**Kick-off: rear shock absorber for the four-wheel ATV**

Our ATV customer needs a new rear shock absorber: one unit with a coil spring that carries the corner of the vehicle and an oil damper that calms it. It has an eye at each end and adjustable spring preload. We will build 60,000 a year.

**Fit**
- Each eye takes an M10 bolt, clamped at 20 kN. The bolts are parallel. The frame bracket, above, is 40 mm between its faces; the arm bracket, below, is 30 mm.
- Between bolt centres: 380 to 390 mm with the wheel hanging.
- Travel: at least 75 mm.
- Everything stays within a 90 mm cylinder round the line between the bolts.
- Each mount swings 10 degrees either way and is never greased.

**Ride**
- Load: 1,000 N at rest, 5,700 N at full bump. The travel must end softly, without metal striking metal.
- Spring rate at the start of travel: 20 to 35 N/mm.
- Preload: at least four settings covering at least 8 mm, changed on the vehicle with a hook spanner. The spring must stay seated with the wheel hanging, on every setting.
- Damping at 0.3 m/s: 400 to 600 N in rebound, and about a third of that in compression.

**Life and surroundings**
- 20,000 full bumps.
- Minus 40 to 100 °C at the damper, with mud, thrown stones, road salt and pressure washing.

**Mass and cost**
- No more than 2.8 kg without oil.
- Factory cost of 20 euros at most. The customer's buyers compare on price first, so question anything that needs costly machining or close fits over a large surface.

Processes and suppliers are open. Please come back with a layout, the load cases you worked to, and a plain verdict on each point above, including any that you can't meet.

---

**1. Three load cases**
- Full bump: 5,700 N between the eyes, shared by the spring and a soft stop.
- Rest: 1,000 N.
- Wheel hanging: the spring pulls the damper against its own end stop with 530 N. I allow 2,500 N for the knock when a wheel drops.

**2. Spring round the damper, rod upward**
- A 77 mm spring beside a 43 mm damper needs 120 mm; the room is 90. So the spring goes round it.
- A single-tube damper would fit the length. But its working bore would be the outside tube, finished to size despite the welded mounts, and a stone's dent could jam the piston. Two tubes cost less: only the hidden 28 mm inner tube needs a fine bore along its whole length.
- The space between the tubes stores oil and gas. The rod points up, so the valve at the foot stays in oil.

**3. A spring that starts soft and ends hard**
- The wire is 9.5 mm, on a 67 mm mean coil, with 8.25 working turns. Turns × coil diameter³ add up to 2.44 × 10⁶ mm³, since the outer half turns narrow. With G = 80,000 MPa the rate is 80,000 × 9.5⁴ / (8 × 2.44 × 10⁶) = 33.4 N/mm.
- Three turns are wound close, at 17 mm pitch. They touch after about 61 mm of travel, and the rate rises to about 52.5 N/mm. Full stroke then gives 530 + 61 × 33.4 + 25 × 52.5 = 3,900 N. A constant 33.4 N/mm would give 3,400 N.
- Wire of 10 mm, with half a close turn more, would carry 4,700 N at full stroke and leave the soft stop only 1,000 N. But it would start at 39 N/mm, 4 over the limit, and weigh 0.19 kg more. I chose 9.5 mm for that, and the soft stop has more to take.
- Stress at full stroke is 1.21 × 8 × 3,900 × 67 / (π × 9.5³) = 940 MPa, and each millimetre that the foam gives beyond its 8 adds 13 MPa. That is high, so the wire is oil-tempered chrome-silicon steel, shot peened and preset.

**4. Preload that turns in mud**
- A threaded body needs five turns of a 2 mm pitch for 10 mm of lift, and its thread would take over half of a 2 mm tube wall.
- A pressed collar with a stepped edge rides on two lugs instead. It has five settings, 35 degrees and 2.5 mm apart. The spring holds each lug in a hollow, and a tooth ends the turn at both ends.

**5. Lugs kept off the sealed tube**
- The lugs sit on a separate 1.8 mm jacket round the tube's foot, so no lug weld touches the tube. The jacket also guides the collar and centres the spring.
- Load runs from lugs to jacket, base cap and lower eye. Jacket and tube stand on the cap's rim, and one seam welds both. The jacket has 0.5 mm of play on the tube's diameter, so the tube's outside can stay as bought there.

**6. One port pattern for both valves**
- Piston and base valve share their port pattern, check disc, check spring, spacer and backing washer, which saves tooling.
- Rebound acts on the bore less the 12 mm rod, 503 mm²: 500 N needs 10 bar. Eight 0.15 mm shims set it.
- Compression acts on the rod's 113 mm²: 170 N needs 15 bar. Three 0.25 mm shims set it.
- I allow 90 bar in the inner tube. At its end sockets, where the wall is 0.9 mm, the stress is 9 × 28.2 / 1.8 = 141 MPa, against 235 for its steel.

**7. Gas that the seal can hold when hot**
- The fill is 130 ml of oil, with 46 ml of nitrogen at 3 bar above it. At 100 °C and full stroke the rod takes 9.7 ml and the oil grows by about 8 ml: 4 × 373/293 × 46/28 = 8.4 bar absolute. The seal is rated at 10 bar.

**8. Travel that ends in foam and rubber**
- A polyurethane foam stop under the upper spring seat meets a steel cap on the tube after 78 mm, and gives 8 mm more at 1,000 N. The rod's end is then still 26 mm from the base valve.
- Full bump asks more of it: 5,700 - 3,900 = 1,800 N on the hardest setting. On the softest the close turns touch after 71 mm and the spring gives (6 + 71) × 33.4 + 15 × 52.5 = 3,400 N, which leaves 2,300 N. The foam's density and shape, and the thickness of the 1 mm cap, must be worked out for 2,300 N and tested. The model doesn't have this yet: its stop and cap are made for 1,000 N.
- On extension, a 10 mm nitrile buffer meets the rod guide. The 2,500 N knock puts 2,500 / 302 = 8.3 MPa on it, and whether it stays soft and whole is to be tested.

**9. Mounts that twist without grease**
- Plain bearings would wear in mud. Each bolt clamps a steel sleeve in bonded rubber, which does the twisting.

**How the pieces are made**
- Pressed from S355 sheet or strip: base cap, striker cap, collar, spring retainer, jacket (rolled and seam welded), lugs, rebound plate and backing washers.
- Blanked from hardened spring strip: shims, spacers and check discs. They must be flat and free of burrs.
- Pressed and sintered: piston, base valve, rod guide and disc stop. The valves' ports run along the axis; seats and press fits are ground. The piston's band groove is turned and the guide's drain hole drilled.
- Cold headed from C10C: eye stem, valve rivet and fill plug.
- Cut from stock tube: outer and inner tubes, eyes and sleeves.
- Rod: C45 bar, threaded, induction hardened between the threads, ground, chromed and polished.
- Springs: coiled. The main spring's ends are ground, and it is powder coated.
- Bushes and bump stop: moulded. Buffer and piston band: cut from sheet.
- Bought: rod seal on its plate, O-ring, lined guide bearing, M12 × 1.25 jam nut, M8 × 1 lock nut.

**Order of assembly**
1. Weld the lugs to the jacket, the lower eye to the base cap and the upper eye to its stem. Weld tube and jacket to the cap, and leak test.
2. Stack the base valve on its rivet, upset the tail, and press the valve into the inner tube.
3. Load the rod from its piston end: seal, guide, buffer, plate, disc stop, check spring and disc, piston, shims, spacer, washer, nut (15 Nm).
4. Stop the fill hole, put the inner tube in the shell, add the oil and enter the rod. Roll the tube's lip shut under 8 kN, which clamps guide, inner tube and base valve.
5. Lay the damper with its fill hole up, charge it with gas, and weld in the plug. Paint the shell and crimp on the striker cap.
6. Add bump stop, jam nut, greased collar, spring and retainer. Press the retainer down to bare the nut, screw on the upper eye, and lock it at 40 Nm.
7. Press in both bushes.

**Check against the brief**
- Length: met. 382 mm, and an estimated 2 to 3 mm more once the spring squeezes the buffer.
- Travel: met, 78 mm to the foam and 86 mm with its squeeze.
- Room: met, 77 mm across.
- Bolts and brackets: met. Bores are 10.2 mm, sleeves 40 and 30 mm. Clamping puts 20,000 / 59 = 340 MPa on a sleeve's end, which drawn C45 bears.
- Swing: to be tested. The thinner upper rubber shears by up to about 59% at its sleeve.
- Rest load: met. The spring settles 14 mm on the hardest setting and 24 mm on the softest.
- Full bump: missed, until the soft stop is reworked as section 8 says. On the softest setting the spring gives only about 3,400 N, so the foam and its cap must take 2,300 N, and they are made for 1,000 N. The base cap sees an estimated 300 MPa against 355, which is to be tested.
- Spring rate: met at nominal size by the sum in section 3, 33.4 N/mm against 35. Wire 0.1 mm too thick adds 1.4, so wire and coil need close tolerances. It must be measured on sample springs.
- Preload: met, five settings over 10 mm.
- Spring seated: met at nominal length, but narrowly. The softest setting keeps 5.9 mm of preload, or about 5 mm once the buffer gives. The spring's length tolerance and its settling in service must together stay below that, and aren't worked out yet.
- Damping: to be tested.
- 20,000 full bumps: to be tested, with the spring's 940 MPa or more as the main doubt. The base cap, welded to its eye, comes next: its fatigue life at 300 MPa must be calculated before release.
- Temperature and dirt: to be tested. The nitrile seal at minus 40 °C needs most attention. Usual nitrile stiffens at about minus 30, so seal, O-ring and rebound buffer need a low-temperature grade, which isn't specified yet.
- Mass: to be weighed. Spring, shell, damper inside, spring seats and mounts add up to 1.12 + 0.65 + 0.55 + 0.2 + 0.25 = 2.77 kg, too near 2.8 to count on until a sample is weighed. A thicker striker cap would use up most of the rest.
- Cost: not costed. Pieces and tooling must be priced at 60,000 a year against the 20 euros. Two tubes, the pressed collar, sintered valves and shared valve parts serve it.

design.py (build123d, millimetres) builds the pieces and their assembly, and ends with product, the parts list, where each made piece names the folder of its shop programs. Its other words: bodies: what moves as one, the first standing still; joins: how the copies of a body hold; joints: a tree, each at 0 in the pose drawn; holds_by: the pair that keeps a setting, or hand, or load; stops: copies that meet at the end of a range; followers: pushed along until they touch; springs: their two ends; order: each copy with the way it comes from, and how far; show: about six seconds of the product at work; stands: false if it is held, hung or bolted down; mounted: what a wall, door or bench holds; part_of: the larger machine; carries: the load of its use; yearly: how many are made in a year; spec: the ratings, loads, sizes and flows of such a product; turn: leaves its place by turning.

FILE: design.py
"""Coil-over twin-tube rear shock absorber with two bushed eyes and a five-step preload cam.

Each piece is built about its own Z axis. Names ending in _AT are stations along the damper, from the
centre of the body eye, fully extended and on the hardest preload step.
"""
from math import cos, radians, sin, tan

from build123d import *


# Mounts
EYE_TO_EYE, EDGE = 382, 0.3
SLEEVE_D, SLEEVE_BORE = 14, 10.2  # the bore takes an M10 bolt
BODY_SLEEVE_L, ROD_SLEEVE_L = 30, 40
BODY_EYE_D, BODY_EYE_BORE, BODY_EYE_L = 35, 29, 24
ROD_EYE_D, ROD_EYE_BORE, ROD_EYE_L = 28, 23, 35
BODY_EYE_EDGE, BODY_EYE_LEAD, ROD_EYE_LEAD = 1, 0.5, 1.2
BUSH_NECK_D, BUSH_CONE_D, BUSH_SETBACK, BUSH_RECESS = 17, 25, 0.5, 1.5
BODY_BUSH_SQUEEZE, ROD_BUSH_SQUEEZE = 1, 0.5  # a side
RIDGE_H, RIDGE_W = 0.5, 4
STEM_D, STEM_FLANGE_D, STEM_FLANGE_T, STEM_BLEND, STEM_EDGE, HEADED_R = 18, 43, 4.5, 3, 2, 0.5
STUD_PITCH, STUD_L, STUD_ENGAGED, TAP_DEPTH, TAP_DRILL, DRILL_DEPTH = 1.25, 22, 13, 15, 10.8, 17.5  # M12 x 1.25
JAM_AF, JAM_L = 18, 6  # thin nut M12 x 1.25 to ISO 4035

# Shell
TUBE_D, JACKET_T, SEAM_AT, BASE_R = 42.4, 1.8, 23.5, 6
TUBE_WALL, JACKET_L, WELD_HOLE_D = 2, 74, 3.5
BASE_T, BASE_SLOPE, BASE_BLEND, BOSS_D, BASE_DRAWN_L = 3, 15, 9, 20, 9
PLUG_D, PLUG_H, PLUG_R, PLUG_AT, PLUG_ANGLE = 9, 1.4, 1.1, 26.5, 45
PLUG_SHANK_D, PLUG_TIP_D, PLUG_BLEND, PLUG_NOTCH_W, FILL_D, FILL_SEAT_D = 4.5, 2.4, 0.2, 5, 2, 4
PLUG_SET_DOWN = 0.5  # room under the head, for the plug to sink as it is welded
NECK_D, NECK_BORE, MOUTH_D, LIP_R, CRIMP_L, CRIMP_DEPTH = 41, 38.6, 32, 2, 3, 0.4
LUG_L, LUG_W, LUG_T, LUG_AT = 16, 6.5, 3, 60
DIMPLE_R, DIMPLE_DEPTH, DIMPLE_PITCH = 1.7, 0.9, 8
STRIKER_TOP_AT, STRIKER_R = 236, 6
STRIKER_L, STRIKER_T, STRIKER_HOLE, WEEP_D, WEEP_DEPTH = 17, 1, 14, 3, 5

# Preload cam
COLLAR_BORE, COLLAR_T, COLLAR_L, COLLAR_BEND, FLANGE_D, SEAT_AT = 47.2, 3, 26.5, 2.5, 72, 91
EARS, EAR_START, EAR_W, EAR_H, EAR_R, EAR_STEP, EAR_RAMP = 5, 27, 18.5, 4, 1.2, 1.2, 1.5
CAM_STEPS, CAM_PITCH, CAM_RISE = 5, 35, 2.5  # settings; degrees and lift from one to the next
CAM_SLOPE, CAM_RAMP, CAM_REACH, SOFT_STOP, HARD_STOP = 28, 9.5, 13, 5.6, 3.7
CAM_R, CREST_R, TOOTH_R, TOOTH_TIP_R = 4, 8, 3, 1
COATS_T = 0.05  # paint and zinc between lug and cam

# Spring: 33 N/mm, and 53 N/mm once the close turns touch, at 61 of stroke on the hardest step and 71 on the softest
WIRE_D, FOOT_D, COIL_D, HEAD_D = 9.5, 58, 67, 62  # mean diameters: both end turns are drawn in, to centre on jacket and retainer
END_PITCH, OPEN_PITCH, MIDDLE_PITCH, CLOSE_PITCH = 9.7, 39, 26.5, 17  # as fitted
COILS = [(1, FOOT_D, END_PITCH), (0.5, (FOOT_D + COIL_D) / 2, OPEN_PITCH), (3.75, COIL_D, OPEN_PITCH), (1, COIL_D, MIDDLE_PITCH),
         (2.5, COIL_D, CLOSE_PITCH), (0.5, (COIL_D + HEAD_D) / 2, CLOSE_PITCH), (1, HEAD_D, END_PITCH)]  # turns, from the collar up
TIP_T, TIP_ANGLE = 3, 30  # what grinding leaves of the wire's tips, and where the first one lies
SPRING_FREE_L, SPRING_BEDDING = 275, 0.04  # 16 of preload on the hardest step, 6 on the softest
RETAINER_D, RETAINER_T = 70, 3
DISH_D, DISH_DEPTH, DISH_BEND, DISH_HOLE = 49.6, 8, 1.5, 22
BUMP_NOSE_D, BUMP_L, BUMP_R = 36, 28, 4
BUMP_D, BUMP_MOUTH_D, RUBBER_GRIP = 40, 20, 1

# Rod
ROD_D = 12
BUMP_SQUEEZE = 8  # into the bump stop, at 1000 N
SPIGOT_D, SPIGOT_PITCH, SPIGOT_L, SPIGOT_THREAD_L = 8, 1, 38, 12.8  # M8 x 1, which ends inside the backing washer
ROOT_R, TIP_CHAMFER = 0.6, 1
NUT_AF, NUT_H, NUT_RING_D, NUT_L = 13, 6.8, 12, 9.2

# Cylinder, guide and seal
CYLINDER_D, BORE, BORE_LEAD, SOCKET_D, SOCKET_L = 30, 28, 0.2, 28.2, 4.5
PRESS, PLAY, STACK_PLAY, RAW_PLAY = 0.03, 0.1, 0.2, 0.5  # on the diameter: ground, sintered, punched and raw faces
GUIDE_AT, GUIDE_SPIGOT_L, GUIDE_FLOAT = 211, 4, 1
WELL_D, WELL_FLOOR_D, WELL_DEPTH, DRAIN_D, DRAIN_ANGLE = 26, 18, 6, 2, 25
BEARING_D, BEARING_L, BEARING_PLAY = 14, 15, 0.07  # ISO 3547 wrapped bush; with its chrome the rod is 12 f7
SEAL_PLATE_T, SEAL_PLATE_BORE, SEAL_D, SEAL_SQUEEZE = 2.5, 16, 20, 0.6
OIL_LIP_L, DUST_LIP_L, SEAL_LIP_T = 4.5, 3, 1.5
O_RING_BORE, O_RING_CORD, O_RING_CHAMFER = 35, 2, 2.8
BUFFER_D, BUFFER_L, PLATE_T = 23, 10, 2.5

# Piston and base valve, which have the same ports and check valves
PISTON_D, PISTON_L, LAND_L = 27.6, 11, 1.5
BAND_T, BAND_L, BAND_PLAY, BAND_WRAP, GROOVE_W = 0.8, 5.5, 0.05, 355, 5.9
VALVE_D, VALVE_L, VALVE_SPIGOT_L, VALVE_AT = 35, 7, 4, 28
SKIRT_BORE, ARCH_W, ARCH_TOP = 25, 10, 3.5
SHIM_PORTS, SHIM_PORT_D, SHIM_PORT_R, SHIM_GALLERY_W = 8, 2.4, 7.2, 4
CHECK_PORTS, CHECK_PORT_D, CHECK_PORT_R, CHECK_GALLERY_W = 16, 1.6, 10.8, 2  # the check disc lifts at 0.15 bar
GALLERY_DEPTH, PUNCH_DRAFT, PUNCH_FLAT, BLEED_W, BLEED_DEPTH = 0.8, 10, 0.25, 1.5, 0.4
REBOUND_SHIMS, REBOUND_SHIM_T = 8, 0.15  # 500 N at 0.3 m/s, 1240 at 1, 1710 at 1.5
COMPRESSION_SHIMS, COMPRESSION_SHIM_T, SHIM_PRELOAD = 3, 0.25, 0.05  # 170 N at 0.3 m/s, 340 at 1
SHIM_D, SPACER_D, SPACER_T, BACKING_T = 20, 10.3, 0.35, 2.5  # the shims bend over the spacer as far as the washer
DISC_D, DISC_T, DISC_WINDOW_D, DISC_TABS, DISC_TAB_W = 25, 0.4, 15.6, 3, 2.5
STOP_D, STOP_NECK_D, STOP_L, DISC_PLAY, DISC_LIFT = 14.5, 11, 9, 0.3, 1
CHECK_SPRING_D, CHECK_WIRE_D, CHECK_COILS, CHECK_FREE_L = 18, 1, 3, 11.5
RIVET_HEAD_D, RIVET_HEAD_H, RIVET_TAIL_D, RIVET_TAIL_H = 20, 3, 11, 2.5

# Sizes and stations that follow from those above
AXIS_HEIGHT = (COIL_D + WIRE_D) / 2
BASE_AT = BODY_EYE_D / 2
TUBE_BORE = TUBE_D - 2 * TUBE_WALL
JACKET_BORE = TUBE_D + RAW_PLAY
JACKET_D = JACKET_BORE + 2 * JACKET_T
STRIKER_D = NECK_D + 2 * STRIKER_T
WAIST_AT = STRIKER_TOP_AT - STRIKER_L
LIP_AT, LIP_T = STRIKER_TOP_AT - STRIKER_R + LIP_R, (NECK_D - NECK_BORE) / 2
SEAL_AT = LIP_AT - LIP_T - SEAL_PLATE_T
GUIDE_D, GUIDE_L = NECK_BORE - PLAY, SEAL_AT - GUIDE_AT
WELL_RISE = (WELL_D - WELL_FLOOR_D) / 2 * tan(radians(DRAIN_ANGLE))
O_RING_AT = SEAL_AT - O_RING_CHAMFER * (1 - cos(radians(45)))
SHOULDER_AT = GUIDE_AT - GUIDE_SPIGOT_L - BUFFER_L
BYPASS_AT = SHOULDER_AT - PLATE_T - STOP_L
PISTON_AT = BYPASS_AT - PISTON_L
NUT_AT = PISTON_AT - REBOUND_SHIMS * REBOUND_SHIM_T - SPACER_T - BACKING_T
INTAKE_AT, HUB_AT = VALVE_AT + VALVE_L, VALVE_AT + SHIM_PRELOAD
CYLINDER_L = GUIDE_AT - INTAKE_AT + VALVE_SPIGOT_L
TAIL_AT = HUB_AT - COMPRESSION_SHIMS * COMPRESSION_SHIM_T - SPACER_T - BACKING_T
TIP_SINK = WIRE_D / 2 - TIP_T
SPRING_L = sum(turns * pitch for turns, _, pitch in COILS) - 2 * TIP_SINK
RETAINER_AT = SEAT_AT + SPRING_L - SPRING_BEDDING - DISH_DEPTH
STROKE = RETAINER_AT - BUMP_L - STRIKER_TOP_AT
STEM_AT = RETAINER_AT + RETAINER_T
ROD_L = STEM_AT + STUD_ENGAGED - SHOULDER_AT
STEM_L = EYE_TO_EYE - ROD_EYE_D / 2 - STEM_AT
STACK_BORE = SPIGOT_D + STACK_PLAY
CAM_TURN, CAM_LIFT = (CAM_STEPS - 1) * CAM_PITCH, (CAM_STEPS - 1) * CAM_RISE
CAM_SINK = CAM_R / cos(radians(CAM_SLOPE)) - CAM_R
CAM_CREST = CAM_RAMP * tan(radians(CAM_SLOPE)) - CAM_SINK - CAM_RISE
BAND_BORE = BORE - BAND_PLAY - 2 * BAND_T
GROOVE_D = BAND_BORE - PLAY
CHECK_SPRING_L = STOP_L - DISC_T
FILL_PORT = Rot(Z=PLUG_ANGLE) * Pos(TUBE_D / 2, 0, PLUG_AT - SEAM_AT) * Rot(Y=90)  # on the tube, facing outward

UP = (Align.CENTER, Align.CENTER, Align.MIN)


def outline(points, plane=Plane.XZ):
    """A closed sketch through corners (u, v) or (u, v, radius)."""
    with BuildSketch(plane) as sketch:
        with BuildLine():
            Polyline([p[:2] for p in points], close=True)
        make_face()
        for u, v, radius in (p for p in points if len(p) == 3):
            fillet(sketch.vertices().sort_by_distance((u, v, 0))[0], radius)
    return sketch.sketch


def ring(d, bore, length, edge=0, lead=0):
    """A washer or tube standing on z = 0, with its outer edges and its mouths chamfered."""
    with BuildPart() as part:
        with BuildSketch():
            Circle(d / 2)
            Circle(bore / 2, mode=Mode.SUBTRACT)
        extrude(amount=length)
        for group, size in ((-1, edge), (0, lead)):
            if size:
                chamfer(part.edges().filter_by(GeomType.CIRCLE).group_by(SortBy.RADIUS)[group], size)
    return part.part


def nut(across_flats, height, thread_d):
    with BuildPart() as part:
        with BuildSketch():
            RegularPolygon(across_flats / 2, 6, major_radius=False)
            Circle(thread_d / 2, mode=Mode.SUBTRACT)
        extrude(amount=height)
    return part.part


# ---------------------------------------------------------------- mounts
def eye(d, bore, length, edge, lead):
    """A ridge round the middle of the bore keys the bush."""
    with BuildPart() as part:
        add(ring(d, bore, length, edge, lead))
        with Locations((0, 0, (length - RIDGE_W) / 2)):
            add(ring(d, bore - 2 * RIDGE_H, RIDGE_W, lead=RIDGE_H))
    return part.part


def make_body_eye():
    return eye(BODY_EYE_D, BODY_EYE_BORE, BODY_EYE_L, BODY_EYE_EDGE, BODY_EYE_LEAD)


def make_rod_eye():
    return eye(ROD_EYE_D, ROD_EYE_BORE, ROD_EYE_L, EDGE, ROD_EYE_LEAD)


def make_body_sleeve():
    return ring(SLEEVE_D, SLEEVE_BORE, BODY_SLEEVE_L, EDGE)


def make_rod_sleeve():
    return ring(SLEEVE_D, SLEEVE_BORE, ROD_SLEEVE_L, EDGE)


def make_body_bush():
    """Rubber sunk in the eye, rising in a cone to each end of its sleeve."""
    face, end = BODY_EYE_L / 2 - BUSH_RECESS, BODY_SLEEVE_L / 2 - BUSH_SETBACK
    r = BODY_EYE_BORE / 2 + BODY_BUSH_SQUEEZE
    with BuildPart() as part:
        revolve(outline([(SLEEVE_D / 2, 0), (r, 0), (r, face), (BUSH_CONE_D / 2, face),
                         (BUSH_NECK_D / 2, end, BUSH_RECESS), (SLEEVE_D / 2, end)]))
        mirror(about=Plane.XY)
    return part.part


def make_rod_bush():
    """Rubber flush with the eye and flared into its mouths, with a collar round each end of its sleeve."""
    face, end = ROD_EYE_L / 2, ROD_SLEEVE_L / 2 - BUSH_SETBACK
    r = ROD_EYE_BORE / 2 + ROD_BUSH_SQUEEZE
    with BuildPart() as part:
        revolve(outline([(SLEEVE_D / 2, 0), (r, 0), (r, face - ROD_EYE_LEAD), (ROD_EYE_BORE / 2 + ROD_EYE_LEAD, face),
                         (BUSH_NECK_D / 2, face, BUSH_SETBACK), (BUSH_NECK_D / 2, end, BUSH_SETBACK), (SLEEVE_D / 2, end)]))
        mirror(about=Plane.XY)
    return part.part


def stem_profile():
    """From the axis up: the flange that lies in the retainer's dish, and the neck that carries the eye."""
    return [(0, 0), (STEM_FLANGE_D / 2, 0, STEM_EDGE), (STEM_FLANGE_D / 2, STEM_FLANGE_T, STEM_EDGE),
            (STEM_D / 2, STEM_FLANGE_T, STEM_BLEND), (STEM_D / 2, STEM_L, HEADED_R), (0, STEM_L)]


def make_eye_stem():
    with BuildPart() as part:
        revolve(outline(stem_profile()))
        Cylinder(TAP_DRILL / 2, DRILL_DEPTH, align=UP, mode=Mode.SUBTRACT)
        Cylinder(ROD_D / 2, TAP_DEPTH, align=UP, mode=Mode.SUBTRACT)
    return part.part


def make_jam_nut():
    """It locks the stem, which lies on z = 0."""
    return nut(JAM_AF, JAM_L, ROD_D)


# ---------------------------------------------------------------- shell
def base_cone(r, inset=BASE_T):
    """The height of the base cap's inner cone (or, with inset 0, its outer one) at the radius r."""
    return (r - BOSS_D / 2) * tan(radians(BASE_SLOPE)) + inset / cos(radians(BASE_SLOPE))


def base_cap_face(inset):
    """The base cap's outer face (inset 0) or inner face (inset BASE_T), from the axis to the untrimmed rim."""
    r = JACKET_D / 2 - inset
    return [(0, inset), (BOSS_D / 2 - inset * tan(radians(BASE_SLOPE / 2)), inset, BASE_BLEND - inset),
            (r, base_cone(r, inset), BASE_R - inset), (r, BASE_DRAWN_L)]


def make_base_cap():
    """A shallow cup, flush with the jacket. Its flat carries the eye, its cone centres the base valve, and tube and jacket stand on its rim."""
    with BuildPart() as part:
        revolve(outline(base_cap_face(0) + base_cap_face(BASE_T)[::-1]))
        split(bisect_by=Plane.XY.offset(SEAM_AT - BASE_AT), keep=Keep.BOTTOM)
    return part.part


def tube_profile():
    """Down the bore and up the outside: the guide's seat, the foot, and the striker cap's shoulder and waist."""
    guide, waist = GUIDE_AT - GUIDE_FLOAT - SEAM_AT, WAIST_AT - SEAM_AT
    return [(NECK_BORE / 2, guide), (TUBE_BORE / 2, guide - GUIDE_FLOAT), (TUBE_BORE / 2, 0), (TUBE_D / 2, 0),
            (TUBE_D / 2, waist), (NECK_D / 2 - CRIMP_DEPTH, waist), (NECK_D / 2, waist + CRIMP_L)]


def tube(mouth):
    """The outer tube with this profile at its mouth."""
    with BuildPart() as part:
        revolve(outline(tube_profile() + mouth))
        with Locations(FILL_PORT):
            CounterSinkHole(FILL_D / 2, FILL_SEAT_D / 2, 2 * TUBE_WALL, 90)
    return part.part


def make_outer_tube():
    """As closed: rolled in under 8 kN of end load, its lip clamps seal plate, guide, cylinder and base valve metal to metal."""
    top = LIP_AT - SEAM_AT
    return tube([(NECK_D / 2, top, LIP_R), (MOUTH_D / 2, top), (MOUTH_D / 2, top - LIP_T), (NECK_BORE / 2, top - LIP_T, LIP_R - LIP_T)])


def plug_profile():
    """From the axis up, with the tube's face at z = 0: the cone that fuses with the fill hole's seat, the shank and the head."""
    tip, shoulder = ((d - FILL_SEAT_D) / 2 for d in (PLUG_TIP_D, PLUG_SHANK_D))
    head = (JACKET_D - TUBE_D) / 2 + PLUG_SET_DOWN
    return [(0, tip), (PLUG_TIP_D / 2, tip), (PLUG_SHANK_D / 2, shoulder), (PLUG_SHANK_D / 2, head, PLUG_BLEND),
            (PLUG_D / 2, head, PLUG_BLEND), (PLUG_D / 2, head + PLUG_H, PLUG_R), (0, head + PLUG_H)]


def make_fill_plug():
    """A weld rivet that seals in the gas."""
    with BuildPart() as part:
        revolve(outline(plug_profile()))
    return part.part


def make_jacket():
    """A sleeve round the foot of the tube: it guides the collar and centres the spring. Its holes set the two lugs level,
    and its notch passes the fill plug."""
    with BuildPart() as part:
        add(ring(JACKET_D, JACKET_BORE, JACKET_L))
        with BuildSketch(Plane.XZ), Locations((0, LUG_AT - SEAM_AT)), GridLocations(0, DIMPLE_PITCH, 1, 2):
            Circle(WELD_HOLE_D / 2)
        extrude(amount=JACKET_D, both=True, mode=Mode.SUBTRACT)
        with BuildSketch(Plane.XZ.rotated((0, 0, PLUG_ANGLE))):
            SlotCenterToCenter(2 * (PLUG_AT - SEAM_AT), PLUG_NOTCH_W, rotation=90)
        extrude(amount=-JACKET_D, mode=Mode.SUBTRACT)
    return part.part


def lug_strip():
    """Strip curved to the jacket. A ball punch sinks each dimple, and raises a weld projection under it."""
    with BuildPart() as part:
        with BuildSketch(Plane.YZ), Locations((0, -JACKET_D / 2)):
            Circle(JACKET_D / 2 + LUG_T)
            Circle(JACKET_D / 2, mode=Mode.SUBTRACT)
            Rectangle(2 * LUG_W, JACKET_D, align=(Align.CENTER, Align.MIN), mode=Mode.INTERSECT)
        extrude(amount=LUG_L, both=True)
        with Locations((0, 0, LUG_T - DIMPLE_DEPTH + DIMPLE_R)), GridLocations(DIMPLE_PITCH, 0, 2, 1):
            Sphere(DIMPLE_R + LUG_T, arc_size2=-50, align=None)
            Sphere(DIMPLE_R, mode=Mode.SUBTRACT)
    return part.part


def make_cam_lug():
    """As welded: each projection's tip stands in a hole of the jacket, and its shoulder has collapsed and fused with the rim all round."""
    with BuildPart() as part:
        add(lug_strip())
        with BuildPart(mode=Mode.SUBTRACT):
            with Locations((0, 0, -JACKET_D / 2)):
                Cylinder(JACKET_D / 2, LUG_L, rotation=(0, 90, 0))
            with GridLocations(DIMPLE_PITCH, 0, 2, 1):
                Cylinder(WELD_HOLE_D / 2, LUG_T, mode=Mode.SUBTRACT)
        with BuildSketch():
            SlotOverall(LUG_L, LUG_W)
        extrude(amount=2 * LUG_T, both=True, mode=Mode.INTERSECT)
    return part.part


def striker_face(inset, play, top=STRIKER_L):
    """The striker cap's outer or inner face: straight while it has play, or closed on the neck and crimped into the waist."""
    r = (STRIKER_D + play) / 2 - inset
    rim = [(r, top)] if play else [(r, top - CRIMP_L), (r - CRIMP_DEPTH, top)]
    return [(0, inset), (r, inset, STRIKER_R - inset), *rim]


def make_striker_cap(play=0):
    """It stands on the tube's shoulder, clear of the dust lip. Water leaves by the hole in its side."""
    with BuildPart() as part:
        revolve(outline(striker_face(0, play) + striker_face(STRIKER_T, play)[::-1]))
        Hole(STRIKER_HOLE / 2)
        with BuildSketch(Plane.YZ), Locations((0, WEEP_DEPTH)):
            Circle(WEEP_D / 2)
        extrude(amount=-STRIKER_D, mode=Mode.SUBTRACT)
    return part.part

# ---------------------------------------------------------------- spring and its seats
def cam_notches():
    """The cuts that make the cam: angle round the collar, outline (across, along the axis), and whether it runs through both tracks."""
    slope, low = tan(radians(CAM_SLOPE)), -2 * COLLAR_L

    def tooth(flank, radius, apex):
        return [(CAM_REACH, -COLLAR_L), (flank, -COLLAR_L, radius), (flank, apex - flank * slope, radius)]

    for step in range(CAM_STEPS):
        hollow = LUG_AT + LUG_L / 2 + COATS_T - SEAT_AT + CAM_LIFT - step * CAM_RISE
        apex, crest = hollow + CAM_SINK, hollow - CAM_RISE - CAM_CREST
        last = step == CAM_STEPS - 1  # the softest and the hardest step each lie beside a stop tooth
        ramp = [(CAM_REACH, crest), (CAM_RAMP, crest, CREST_R)]
        ahead = tooth(HARD_STOP, TOOTH_TIP_R, apex) if last else ramp
        behind = ramp if step else tooth(SOFT_STOP, TOOTH_R, apex)
        notch = [(-CAM_REACH, low), (CAM_REACH, low), *ahead, (0, apex, CAM_R), *[(-u, *rest) for u, *rest in behind[::-1]]]
        if step and not last:
            yield step * CAM_PITCH, notch, True
        else:
            yield from ((step * CAM_PITCH + track, notch, False) for track in (0, 180))

def collar_face(inset, length=COLLAR_L, rim=FLANGE_D / 2 + EAR_H):
    """The collar's outer face (inset 0) or inner face (inset COLLAR_T), from the skirt's edge to the untrimmed flange's."""
    r, top, root = COLLAR_BORE / 2 + COLLAR_T - inset, inset - COLLAR_T, FLANGE_D / 2 - EAR_H
    return [(r, -length), (r, top, COLLAR_BEND + inset), (root, top), (root + EAR_RAMP, top - EAR_STEP), (rim, top - EAR_STEP)]


def make_cam_collar():
    """The spring stands on z = 0. The skirt's edge is the cam. The flange's ears, for a hook spanner, are stepped down clear of the spring."""
    with BuildPart() as part:
        revolve(outline(collar_face(0) + collar_face(COLLAR_T)[::-1]))
        with BuildSketch() as rim:
            Circle(FLANGE_D / 2 - EAR_H)
            with PolarLocations(FLANGE_D / 2, EARS, EAR_START):
                Rectangle(EAR_W, EAR_W)
            Circle(FLANGE_D / 2, mode=Mode.INTERSECT)
            fillet(rim.vertices(), EAR_R)
        extrude(amount=-COLLAR_L, mode=Mode.INTERSECT)
        for angle, notch, through in cam_notches():
            side = Plane.YZ.rotated((0, 0, angle))
            extrude(outline(notch, side), FLANGE_D / 2, dir=side.z_dir, both=through, mode=Mode.SUBTRACT)
    return part.part


def make_main_spring():
    """One wire, as fitted, wound closer toward the rod eye. Its end turns are closed and ground flat."""
    section = Plane((FOOT_D / 2, 0, -TIP_SINK), x_dir=(1, 0, 0), z_dir=(0, 1, 0))
    with BuildPart() as part:
        for turns, d, pitch in COILS:
            helix = Plane(section.origin - d / 2 * section.x_dir, x_dir=section.x_dir) * Edge.make_helix(pitch, turns * pitch, d / 2)
            with BuildSketch(section):
                Circle(WIRE_D / 2)
            sweep(path=helix, is_frenet=True)
            section = section.rotated((0, 0, 360 * turns))
            section.origin = helix @ 1
        Cylinder(COIL_D, SPRING_L, align=UP, mode=Mode.INTERSECT)
    return part.part


def retainer_face(inset, rim=RETAINER_D / 2):
    """The retainer's face toward the spring (inset 0) or toward the eye (inset RETAINER_T)."""
    r, top = DISH_D / 2 - inset, DISH_DEPTH + inset
    return [(0, inset), (r, inset, DISH_BEND + RETAINER_T - inset), (r, top, DISH_BEND + inset), (rim, top)]


def make_spring_retainer():
    """The dish centres the spring, and is itself centred by the stem's flange. Its hole passes the jam nut."""
    with BuildPart() as part:
        revolve(outline(retainer_face(0) + retainer_face(RETAINER_T)[::-1]))
        Hole(DISH_HOLE / 2)
    return part.part


def bump_bore():
    """From the bump stop's base: the recess for the jam nut, then the grip on the rod."""
    bore, recess = ROD_D - RUBBER_GRIP, JAM_L - RETAINER_T + RAW_PLAY
    return [(DISH_HOLE / 2, 0), ((DISH_HOLE - RAW_PLAY) / 2, recess), (bore / 2, recess), (bore / 2, BUMP_L - BUMP_SQUEEZE)]


def make_bump_stop():
    """Its hollow nose bears near the striker cap's wall."""
    with BuildPart() as part:
        revolve(outline([*bump_bore(), (BUMP_MOUTH_D / 2, BUMP_L), (BUMP_NOSE_D / 2, BUMP_L, BUMP_R), (BUMP_D / 2, 0)]))
    return part.part


# ---------------------------------------------------------------- rod, cylinder, guide and seal
def make_piston_rod():
    """The piston's shoulder is at z = 0. The top is threaded at the barrel's full size, without shoulder or undercut."""
    spigot, barrel = SPIGOT_D / 2, (ROD_D - BEARING_PLAY) / 2
    with BuildPart() as part:
        revolve(outline([(0, -SPIGOT_L), (spigot, -SPIGOT_L), (spigot, 0, ROOT_R), (barrel - EDGE, 0), (barrel, EDGE),
                         (barrel, ROD_L), (0, ROD_L)]))
        rims = part.edges().filter_by(GeomType.CIRCLE).sort_by(Axis.Z)
        chamfer([rims[0], rims[-1]], TIP_CHAMFER)
    return part.part


def make_inner_tube():
    """Each end is bored to a socket, for the spigot of the guide or the base valve."""
    end = [(BORE / 2, SOCKET_L + EDGE), (SOCKET_D / 2, SOCKET_L), (SOCKET_D / 2, 3 * BORE_LEAD), (SOCKET_D / 2 + BORE_LEAD, 0), (CYLINDER_D / 2, 0)]
    with BuildPart() as part:
        revolve(outline(end + [(r, CYLINDER_L - z) for r, z in end[::-1]]))
    return part.part


def guide_body(bore):
    """Its spigot is pressed into the inner tube, up to z = 0. The O-ring lies on its chamfer, and the oil lip in its well."""
    spigot, flange, floor = (SOCKET_D + PRESS) / 2, GUIDE_D / 2, GUIDE_L - WELL_DEPTH
    ledge = GUIDE_L - O_RING_CHAMFER + PUNCH_FLAT
    with BuildPart() as part:
        revolve(outline([(bore / 2, -GUIDE_SPIGOT_L), (spigot, -GUIDE_SPIGOT_L), (spigot, 0), (flange, 0),
                         (flange, ledge), (flange - PUNCH_FLAT, ledge), (flange - O_RING_CHAMFER, GUIDE_L), (WELL_D / 2, GUIDE_L),
                         (WELL_D / 2, floor + WELL_RISE), (WELL_FLOOR_D / 2, floor), (bore / 2, floor)]))
    return part.part


def drain():
    """The mouth of the hole that leads oil from under the seal back to the reservoir, square to the well's cone."""
    return Plane(Pos((WELL_D + WELL_FLOOR_D) / 4, 0, GUIDE_L - WELL_DEPTH + WELL_RISE / 2) * Rot(Y=-DRAIN_ANGLE))


def make_rod_guide():
    with BuildPart() as part:
        add(guide_body(BEARING_D))
        with Locations(drain()):
            Hole(DRAIN_D / 2)
    return part.part


def make_guide_bearing():
    return ring(BEARING_D, ROD_D, BEARING_L)


def make_seal_plate():
    """The rod seal's steel washer."""
    with BuildPart() as part:
        add(ring(GUIDE_D, SEAL_PLATE_BORE, SEAL_PLATE_T))
        fillet(part.faces().sort_by(Axis.Z)[-1].outer_wire().edges(), LIP_R - LIP_T)
    return part.part


def make_rod_seal():
    """The rubber that is bonded in the seal plate: oil lip below, dust lip above."""
    # Its garter spring is drawn as part of the rubber
    lip, clear, bond, top = ROD_D / 2 - SEAL_SQUEEZE, ROD_D / 2 + SEAL_SQUEEZE, SEAL_PLATE_BORE / 2, SEAL_PLATE_T + DUST_LIP_L
    with BuildPart() as part:
        revolve(outline([(clear, -OIL_LIP_L), (bond, -OIL_LIP_L), (SEAL_D / 2, 0), (bond, 0), (bond, SEAL_PLATE_T), (SEAL_D / 2, SEAL_PLATE_T),
                         (lip + SEAL_LIP_T, top), (lip, top), (clear, SEAL_PLATE_T), (clear, 0), (lip, SEAL_LIP_T - OIL_LIP_L)]))
    return part.part


def make_o_ring():
    """Squeezed in the corner between the tube's bore and the seal plate."""
    with BuildPart() as part:
        Torus((O_RING_BORE + O_RING_CORD) / 2, O_RING_CORD / 2)
    return part.part


def make_rebound_buffer():
    # Drawn without the squeeze that the preload gives it
    return ring(BUFFER_D, ROD_D - RUBBER_GRIP, BUFFER_L)


def make_rebound_plate():
    return ring(BUFFER_D, SPIGOT_D + 2 * ROOT_R, PLATE_T)


# ---------------------------------------------------------------- valves
def ports():
    """The centre hole, the inner ports that the shims shut, and the outer ports that the check disc shuts."""
    with BuildSketch() as sketch:
        Circle(STACK_BORE / 2)
        with PolarLocations(SHIM_PORT_R, SHIM_PORTS):
            Circle(SHIM_PORT_D / 2)
        with PolarLocations(CHECK_PORT_R, CHECK_PORTS, 180 / CHECK_PORTS):
            Circle(CHECK_PORT_D / 2)
    return sketch.sketch


def valve_plate(d, length):
    """Shims seat on z = 0, the check disc on top, on the narrow lands beside the ports' galleries. A notch bleeds past the shims."""
    with BuildPart() as part:
        Cylinder(d / 2, length, align=UP)
        with BuildSketch(Plane.XZ):
            for r, width in ((SHIM_PORT_R, SHIM_GALLERY_W), (CHECK_PORT_R, CHECK_GALLERY_W)):
                with Locations(Pos(r, 0), Pos(r, length) * Rot(Z=180)):
                    Trapezoid(width, GALLERY_DEPTH, 90 - PUNCH_DRAFT, align=(Align.CENTER, Align.MIN))
        revolve(mode=Mode.SUBTRACT)
        with Locations(((SHIM_PORT_R + CHECK_PORT_R) / 2, 0)):
            Box(CHECK_PORT_R - SHIM_PORT_R, BLEED_W, BLEED_DEPTH, align=UP, mode=Mode.SUBTRACT)
        extrude(ports(), length, mode=Mode.SUBTRACT)
    return part.part


def make_piston():
    with BuildPart() as part:
        add(valve_plate(PISTON_D, PISTON_L))
        with Locations((0, 0, LAND_L)):
            add(ring(BORE, GROOVE_D, GROOVE_W), mode=Mode.SUBTRACT)
    return part.part


def make_piston_band():
    """A strip wrapped round the piston, its ends all but meeting. The oil behind it presses it on the bore."""
    with BuildPart() as part:
        with BuildSketch(Plane.XZ), Locations((BAND_BORE / 2, 0)):
            Rectangle(BAND_T, BAND_L, align=Align.MIN)
        revolve(revolution_arc=BAND_WRAP)
    return part.part


def make_base_valve():
    """Its spigot is pressed into the inner tube, and its skirt stands in the base cap's cone. Oil reaches the reservoir through
    four arches. The hub is sunk, so that the rivet bends the shims onto their seat."""
    inner, outer = ((d / 2, BASE_AT + base_cone(d / 2) - VALVE_AT) for d in (SKIRT_BORE, VALVE_D))
    shoulder = VALVE_L - VALVE_SPIGOT_L
    with BuildPart() as part:
        add(valve_plate(SOCKET_D + PRESS, VALVE_L))
        Cylinder(SHIM_PORT_R, SHIM_PRELOAD, align=UP, mode=Mode.SUBTRACT)
        revolve(outline([inner, outer, (VALVE_D / 2, shoulder), (SKIRT_BORE / 2, shoulder)]))
        with BuildSketch(Plane.XZ, Plane.YZ), Locations((0, -ARCH_TOP)):
            Trapezoid(ARCH_W, -inner[1], 90 - PUNCH_DRAFT, align=(Align.CENTER, Align.MAX))
        extrude(amount=VALVE_D, both=True, mode=Mode.SUBTRACT)
    return part.part


def make_rebound_shim():
    return ring(SHIM_D, STACK_BORE, REBOUND_SHIM_T)


def make_compression_shim():
    return ring(SHIM_D, STACK_BORE, COMPRESSION_SHIM_T)


def make_shim_spacer():
    return ring(SPACER_D, STACK_BORE, SPACER_T)


def make_backing_washer():
    return ring(SHIM_D, STACK_BORE, BACKING_T)


def make_check_disc():
    """Three tabs guide it; the windows between them leave the inner ports open."""
    with BuildPart() as part:
        with BuildSketch() as sketch:
            Circle(DISC_D / 2)
            Circle(DISC_WINDOW_D / 2, mode=Mode.SUBTRACT)
            with PolarLocations(SHIM_PORT_R, DISC_TABS):
                Rectangle(DISC_WINDOW_D - STOP_NECK_D, DISC_TAB_W)
            Circle((STOP_NECK_D + DISC_PLAY) / 2, mode=Mode.SUBTRACT)
            fillet(sketch.face().inner_wires()[0].vertices(), DISC_T)
        extrude(amount=DISC_T)
    return part.part


def make_check_spring():
    return ring(CHECK_SPRING_D, CHECK_SPRING_D - 2 * CHECK_WIRE_D, CHECK_SPRING_L)


def make_disc_stop():
    """The check disc slides on its neck and lifts as far as its shoulder."""
    with BuildPart() as part:
        Cylinder(STOP_NECK_D / 2, STOP_L, align=UP)
        with Locations((0, 0, DISC_T + DISC_LIFT)):
            Cylinder(STOP_D / 2, STOP_L - DISC_T - DISC_LIFT, align=UP)
        Hole(STACK_BORE / 2)
    return part.part


def rivet_head():
    """The rivet from its shank up to the axis: the disc's neck and stop, and the spring's seat."""
    shoulder, top = DISC_T + DISC_LIFT, STOP_L + RIVET_HEAD_H
    return [(SPIGOT_D / 2, 0), (STOP_NECK_D / 2, 0), (STOP_NECK_D / 2, shoulder), (STOP_D / 2, shoulder),
            (STOP_D / 2, STOP_L, HEADED_R), (RIVET_HEAD_D / 2, STOP_L, HEADED_R), (RIVET_HEAD_D / 2, top, HEADED_R), (0, top)]


def make_valve_rivet():
    """As set, with its tail upset over the backing washer."""
    tail = TAIL_AT - INTAKE_AT
    with BuildPart() as part:
        revolve(outline([(0, tail - RIVET_TAIL_H), (RIVET_TAIL_D / 2, tail - RIVET_TAIL_H, RIVET_TAIL_H / 2),
                         (RIVET_TAIL_D / 2, tail), (SPIGOT_D / 2, tail), *rivet_head()]))
    return part.part


def make_piston_nut():
    with BuildPart() as part:
        add(nut(NUT_AF, NUT_H, SPIGOT_D))
        add(ring(NUT_RING_D, SPIGOT_D, NUT_L))
    return part.part


# ---------------------------------------------------------------- assembly
def point(station, up=0):
    return [station, 0, AXIS_HEIGHT + up]


def along(station, way=1):
    """On the damper's axis, the piece's Z toward the rod eye (1) or the body eye (-1)."""
    return Location(Plane(tuple(point(station)), x_dir=(0, 0, 1), z_dir=(way, 0, 0)))


def across(station, length=0):
    """Upright, and centred on the damper's axis."""
    return Location(tuple(point(station, -length / 2)))


if __name__ == "__main__":
    lug, disc, check_spring = make_cam_lug(), make_check_disc(), make_check_spring()
    spacer, backing = make_shim_spacer(), make_backing_washer()
    rebound_shim, compression_shim = make_rebound_shim(), make_compression_shim()
    assembly = Compound(children=[
        along(BASE_AT) * make_base_cap(),  # Base cap-1
        along(SEAM_AT) * make_outer_tube(),  # Outer tube-1
        along(SEAM_AT) * Rot(Z=-90) * make_jacket(),  # Jacket-1
        along(SEAM_AT) * FILL_PORT * make_fill_plug(),  # Fill plug-1
        across(0, BODY_EYE_L) * make_body_eye(),  # Body eye-1
        across(0) * make_body_bush(),  # Body bush-1
        across(0, BODY_SLEEVE_L) * make_body_sleeve(),  # Body sleeve-1
        *[across(LUG_AT) * Rot(X=turn) * Pos(Z=JACKET_D / 2) * lug for turn in (0, 180)],  # Cam lug
        along(STRIKER_TOP_AT, -1) * make_striker_cap(),  # Striker cap-1
        along(INTAKE_AT - VALVE_SPIGOT_L) * make_inner_tube(),  # Inner tube-1
        along(GUIDE_AT) * make_rod_guide(),  # Rod guide-1
        along(SEAL_AT - WELL_DEPTH - BEARING_L) * make_guide_bearing(),  # Guide bearing-1
        along(O_RING_AT) * make_o_ring(),  # O-ring-1
        along(SEAL_AT) * make_seal_plate(),  # Seal plate-1
        along(SEAL_AT) * make_rod_seal(),  # Rod seal-1
        along(VALVE_AT) * make_base_valve(),  # Base valve-1
        *[along(HUB_AT - k * COMPRESSION_SHIM_T, -1) * compression_shim for k in range(COMPRESSION_SHIMS)],  # Compression shim
        along(INTAKE_AT) * make_valve_rivet(),  # Valve rivet-1
        *[along(station + BACKING_T) * spacer for station in (TAIL_AT, NUT_AT)],  # Shim spacer
        *[along(station) * backing for station in (TAIL_AT, NUT_AT)],  # Backing washer
        *[along(station) * disc for station in (INTAKE_AT, BYPASS_AT)],  # Check disc
        *[along(station + DISC_T) * check_spring for station in (INTAKE_AT, BYPASS_AT)],  # Check spring
        along(SHOULDER_AT) * make_piston_rod(),  # Piston rod-1
        along(SHOULDER_AT) * make_rebound_buffer(),  # Rebound buffer-1
        along(SHOULDER_AT, -1) * make_rebound_plate(),  # Rebound plate-1
        along(BYPASS_AT) * make_disc_stop(),  # Disc stop-1
        along(PISTON_AT) * make_piston(),  # Piston-1
        along(PISTON_AT + LAND_L) * make_piston_band(),  # Piston band-1
        *[along(PISTON_AT - k * REBOUND_SHIM_T, -1) * rebound_shim for k in range(REBOUND_SHIMS)],  # Rebound shim
        along(NUT_AT, -1) * make_piston_nut(),  # Piston nut-1
        along(RETAINER_AT, -1) * make_bump_stop(),  # Bump stop-1
        along(STEM_AT, -1) * make_jam_nut(),  # Jam nut-1
        along(STEM_AT) * make_eye_stem(),  # Eye stem-1
        across(EYE_TO_EYE, ROD_EYE_L) * make_rod_eye(),  # Rod eye-1
        across(EYE_TO_EYE) * make_rod_bush(),  # Rod bush-1
        across(EYE_TO_EYE, ROD_SLEEVE_L) * make_rod_sleeve(),  # Rod sleeve-1
        along(SEAT_AT) * Rot(Z=-CAM_TURN) * make_cam_collar(),  # Cam collar-1
        along(SEAT_AT) * Rot(Z=TIP_ANGLE) * make_main_spring(),  # Main spring-1
        along(RETAINER_AT) * make_spring_retainer(),  # Spring retainer-1
    ])

TOP, BOTTOM, SIDE = [1, 0, 0], [-1, 0, 0], [0, 0, 1]  # toward the rod eye, toward the body eye, along the bolts
SILVER, YELLOW_ZINC = "silver paint", "#a8935c zinc steel"
REBOUND_STACK = [*(f"Rebound shim-{n + 1}" for n in range(REBOUND_SHIMS)), "Shim spacer-2", "Backing washer-2", "Piston nut-1"]
COMPRESSION_STACK = [*(f"Compression shim-{n + 1}" for n in range(COMPRESSION_SHIMS)), "Shim spacer-1", "Backing washer-1"]
ROD_SEAL = "shock absorber rod seal 12 x 38.5 x 10: two NBR lips and a garter spring on a steel washer, 10 bar"
OUTWARD = [0, -sin(radians(PLUG_ANGLE)), cos(radians(PLUG_ANGLE))]  # along the fill hole


def made(name, material, finish="steel", **more):
    return {name: {"folder": name.lower().replace(" ", "_"), "material": material, "finish": finish, **more}}


def thread(male, d, pitch, start, end):
    return {"male": male, "d": d, "pitch": pitch, "from": [0, 0, start], "to": [0, 0, end]}


def put(way, travel, *copies):
    """Steps that bring these copies in one after the other, from the same side."""
    return [{"put": [copy], "from": way, "travel": travel} for copy in copies]


def group(name, first, *steps):
    return {"group": name, "steps": [{"put": [first]}, *steps]}


product = {
    "name": "Coil-over rear shock absorber",
    "yearly": 60000,
    "part_of": "all-terrain vehicle",
    "stands": False,
    "mounted": ["Body sleeve-1"],  # in the vehicle the rod is upward, and a bolt holds each sleeve

    "pieces": {
        **made("Base cap", "structural steel S355", SILVER),
        **made("Outer tube", "mild steel S235", SILVER, set=True),
        **made("Jacket", "structural steel S355", SILVER),
        **made("Fill plug", "cold-heading steel C10C", SILVER),
        **made("Body eye", "structural steel S355", SILVER),
        **made("Cam lug", "structural steel S355", SILVER),
        **made("Striker cap", "structural steel S355", YELLOW_ZINC, set=True),
        **made("Cam collar", "structural steel S355", YELLOW_ZINC),
        **made("Main spring", "spring steel", "black paint"),  # oil-tempered 54SiCr6 wire
        **made("Spring retainer", "structural steel S355", YELLOW_ZINC),  # the pressings are of the forming grade S355MC
        **made("Eye stem", "cold-heading steel C10C", YELLOW_ZINC, threads=[thread(False, ROD_D, STUD_PITCH, 0, TAP_DEPTH)]),
        **made("Rod eye", "structural steel S355", YELLOW_ZINC),
        **made("Body bush", "rubber NR", "black rubber"),
        **made("Rod bush", "rubber NR", "black rubber"),
        **made("Body sleeve", "steel C45", "zinc steel"),
        **made("Rod sleeve", "steel C45", "zinc steel"),
        **made("Bump stop", "foam", "#2a2420 plastic"),  # microcellular polyurethane
        **made("Piston rod", "steel C45", "chrome", threads=[
            thread(True, SPIGOT_D, SPIGOT_PITCH, -SPIGOT_L, SPIGOT_THREAD_L - SPIGOT_L),
            thread(True, ROD_D, STUD_PITCH, ROD_L - STUD_L, ROD_L)]),
        **made("Inner tube", "mild steel S235"),
        **made("Rod guide", "sintered steel"),
        **made("Rebound buffer", "rubber NBR", "black rubber"),
        **made("Rebound plate", "structural steel S355"),
        **made("Disc stop", "sintered steel"),
        **made("Piston", "sintered steel"),
        **made("Piston band", "PTFE", "dark grey plastic", flexible=True),
        **made("Base valve", "sintered steel"),
        **made("Valve rivet", "cold-heading steel C10C", set=True),
        **made("Rebound shim", "spring steel"),
        **made("Compression shim", "spring steel"),
        **made("Shim spacer", "spring steel"),
        **made("Backing washer", "structural steel S355"),
        **made("Check disc", "spring steel"),
        **made("Check spring", "spring steel"),
        "Piston nut": {"bought": "ISO10511 M8x1"},
        "Jam nut": {"bought": "ISO4035 M12x1.25"},
        "Guide bearing": {"bought": "PTFE-lined wrapped bush ISO 3547 12 x 14 x 15", "material": "steel", "finish": "bronze", "grams": 4},
        "Rod seal": {"bought": ROD_SEAL, "material": "rubber NBR", "finish": "black rubber", "grams": 2},
        "Seal plate": {"bought": ROD_SEAL, "material": "steel", "finish": "zinc steel", "grams": 19},
        "O-ring": {"bought": f"ORING {O_RING_BORE}x{O_RING_CORD}", "material": "rubber NBR"},
    },
    "bodies": {  # each sleeve rocks and twists in its rubber, and the shims bend open; neither has a joint
        "body": ["Base cap-1"],
        "rod": ["Piston rod-1", "Rebound buffer-1", "Rebound plate-1", "Disc stop-1", "Check spring-2", "Piston-1", "Piston band-1",
                *REBOUND_STACK, "Bump stop-1", "Spring retainer-1", "Jam nut-1", "Eye stem-1", "Rod eye-1", "Rod bush-1", "Rod sleeve-1"],
        "collar": ["Cam collar-1"],
        "intake disc": ["Check disc-1"],
        "bypass disc": ["Check disc-2"],
    },
    "joins": [
        ["Body eye-1", "Base cap-1", "weld"],  # projection weld, backed by an arc weld on each side
        ["Outer tube-1", "Base cap-1", "weld"],  # oil-tight laser seam on the cap's rim
        ["Jacket-1", "Base cap-1", "weld"],  # the same seam, which runs through the jacket's foot; the jig centres the jacket
        ["Fill plug-1", "Outer tube-1", "weld"],  # projection weld, in one capacitor discharge
        ["Cam lug-1", "Jacket-1", "weld"],  # two ring projection welds each, on a copper mandrel
        ["Cam lug-2", "Jacket-1", "weld"],
        ["Rod eye-1", "Eye stem-1", "weld"],  # as the body eye
        ["Eye stem-1", "Piston rod-1", "glue"],  # thread-locker, beside the jam nut
        ["Body bush-1", "Body sleeve-1", "overmould"],
        ["Rod bush-1", "Rod sleeve-1", "overmould"],
        ["Body bush-1", "Body eye-1", "press"],
        ["Rod bush-1", "Rod eye-1", "press"],
        ["Piston band-1", "Piston-1", "snap"],
        ["Base valve-1", "Inner tube-1", "press"],
        ["Valve rivet-1", "Backing washer-1", "stake"],
        ["Guide bearing-1", "Rod guide-1", "press"],
        ["Rod guide-1", "Inner tube-1", "press"],
        ["Outer tube-1", "Seal plate-1", "crimp"],
        ["Striker cap-1", "Outer tube-1", "crimp"],
        ["Bump stop-1", "Piston rod-1", "press"],
        ["Rebound buffer-1", "Piston rod-1", "press"],
    ],
    "joints": [
        {"name": "stroke", "type": "turn-slide", "on": "body", "moves": "rod", "at": point(GUIDE_AT), "axis": BOTTOM,
         "range": {"slide": [0, STROKE + BUMP_SQUEEZE], "turn": [-180, 180]}},
        {"name": "preload", "type": "turn-slide", "on": "body", "moves": "collar", "at": point(SEAT_AT), "axis": TOP,
         "range": {"turn": [0, CAM_TURN], "slide": [-CAM_LIFT, CAM_CREST]}, "holds_by": ["Cam collar-1", "Cam lug-1"]},
        {"name": "intake", "type": "slide", "on": "body", "moves": "intake disc", "at": point(INTAKE_AT), "axis": TOP,
         "range": [0, DISC_LIFT], "holds_by": "load"},
        {"name": "bypass", "type": "slide", "on": "rod", "moves": "bypass disc", "at": point(BYPASS_AT), "axis": TOP,
         "range": [0, DISC_LIFT], "holds_by": "load"},
    ],
    "stops": [
        {"joint": "stroke.slide", "at": 0, "between": ["Rebound buffer-1", "Rod guide-1"]},
        {"joint": "stroke.slide", "at": STROKE, "between": ["Bump stop-1", "Striker cap-1"]},  # the foam gives the rest
        {"joint": "intake", "at": 0, "between": ["Check disc-1", "Base valve-1"]},
        {"joint": "intake", "at": DISC_LIFT, "between": ["Check disc-1", "Valve rivet-1"]},
        {"joint": "bypass", "at": 0, "between": ["Check disc-2", "Piston-1"]},
        {"joint": "bypass", "at": DISC_LIFT, "between": ["Check disc-2", "Disc stop-1"]},
    ],
    "followers": [{"joint": "preload.slide", "between": ["Cam collar-1", "Cam lug-1"], "toward": -1}],
    "springs": [
        {"copy": "Main spring-1", "from": ["collar", point(SEAT_AT)], "to": ["rod", point(SEAT_AT + SPRING_L)]},
        {"copy": "Check spring-1", "from": ["intake disc", point(INTAKE_AT + DISC_T)], "to": ["body", point(INTAKE_AT + STOP_L)]},
        {"copy": "Check spring-2", "from": ["bypass disc", point(BYPASS_AT + DISC_T)], "to": ["rod", point(BYPASS_AT + STOP_L)]},
    ],
    "order": [
        group("jacket", "Jacket-1", *put(SIDE, 10, "Cam lug-1"), *put([0, 0, -1], 10, "Cam lug-2")),
        group("guide", "Rod guide-1", *put(TOP, 25, "Guide bearing-1", "O-ring-1")),
        group("piston", "Piston-1", *put(TOP, 15, "Piston band-1")),
        group("rod eye", "Eye stem-1", *put(TOP, 20, "Rod eye-1")),
        # The seal goes on over a fitting cone. A collet holds the rod while the piston nut takes its 15 Nm
        group("rod", "Piston rod-1", {"put": ["Seal plate-1", "Rod seal-1"], "from": BOTTOM, "travel": 90},
              *put(BOTTOM, 90, "@guide", "Rebound buffer-1", "Rebound plate-1", "Disc stop-1", "Check spring-2", "Check disc-2",
                   "@piston", *REBOUND_STACK)),
        group("cylinder", "Valve rivet-1", *put(BOTTOM, 30, "Check spring-1", "Check disc-1", "Base valve-1", *COMPRESSION_STACK),
              *put(TOP, 30, "Inner tube-1")),
        # Each bush is moulded on its sleeve, not slid on
        group("body bush", "Body sleeve-1", *put(SIDE, 50, "Body bush-1")),
        group("rod bush", "Rod sleeve-1", *put(SIDE, 50, "Rod bush-1")),
        {"put": ["Base cap-1"]},
        *put(BOTTOM, 20, "Body eye-1"),
        *put(TOP, 230, "Outer tube-1", "@jacket", "@cylinder"),
        # Upright, with the fill hole stopped, the cylinder takes 90 ml of oil and the reservoir 40. The rod goes in and the lip is
        # rolled shut. Lying with its fill hole up, it takes nitrogen at 3 bar and is plugged. Oil and gas aren't drawn
        *put(TOP, 90, "@rod"),
        *put(OUTWARD, 10, "Fill plug-1"),
        *put(TOP, 150, "Striker cap-1", "Bump stop-1", "Jam nut-1"),
        *put(TOP, 340, "Cam collar-1", "Main spring-1"),  # with waterproof MoS2 grease on cam, lugs, jacket and spring seat
        # A press holds the retainer down until it bares the jam nut; the eye is screwed on, and the two are locked at 40 Nm
        *put(TOP, 40, "Spring retainer-1", "@rod eye"),
        *put(SIDE, 50, "@body bush", "@rod bush"),
    ],
    "show": [
        {"move": {"bypass": DISC_LIFT}, "seconds": 0.1},
        {"move": {"stroke.slide": STROKE + BUMP_SQUEEZE}, "seconds": 1},
        {"move": {"bypass": 0, "intake": DISC_LIFT}, "seconds": 0.1},
        {"move": {"stroke.slide": 0}, "seconds": 1.7},
        {"move": {"intake": 0}, "seconds": 0.1},
        {"move": {"preload.turn": CAM_TURN, "stroke.turn": -CAM_TURN}, "seconds": 1.5},
        {"move": {"preload.turn": 0, "stroke.turn": 0}, "seconds": 1.5},
    ],
    "carries": [{"on": ["Rod sleeve-1"], "newtons": 1000, "way": BOTTOM}],  # the vehicle at rest; full bump is among the loads
    "spec": {
        "size": [EYE_TO_EYE + (BODY_EYE_D + ROD_EYE_D) / 2, 2 * AXIS_HEIGHT, 2 * AXIS_HEIGHT],
        "grams": 2800,
        "loads": [{"on": "Rod sleeve-1", "newtons": 5700, "way": BOTTOM, "at": point(EYE_TO_EYE)},
                  {"in": "Inner tube-1", "bar": 90}, {"in": "Outer tube-1", "bar": 10}],
        "flows": [  # the check valves; shut, they send the oil the other way through the shims and their bleed notch
            {"of": "oil", "bar": 10, "in": point(PISTON_AT - 30), "out": point(BYPASS_AT + 5, 12), "open": {"bypass": DISC_LIFT}, "shut": {"bypass": 0}},
            {"of": "oil", "bar": 10, "in": point(SEAT_AT, 17), "out": point(SEAT_AT), "open": {"intake": DISC_LIFT}, "shut": {"intake": 0}},
        ],
    },
}
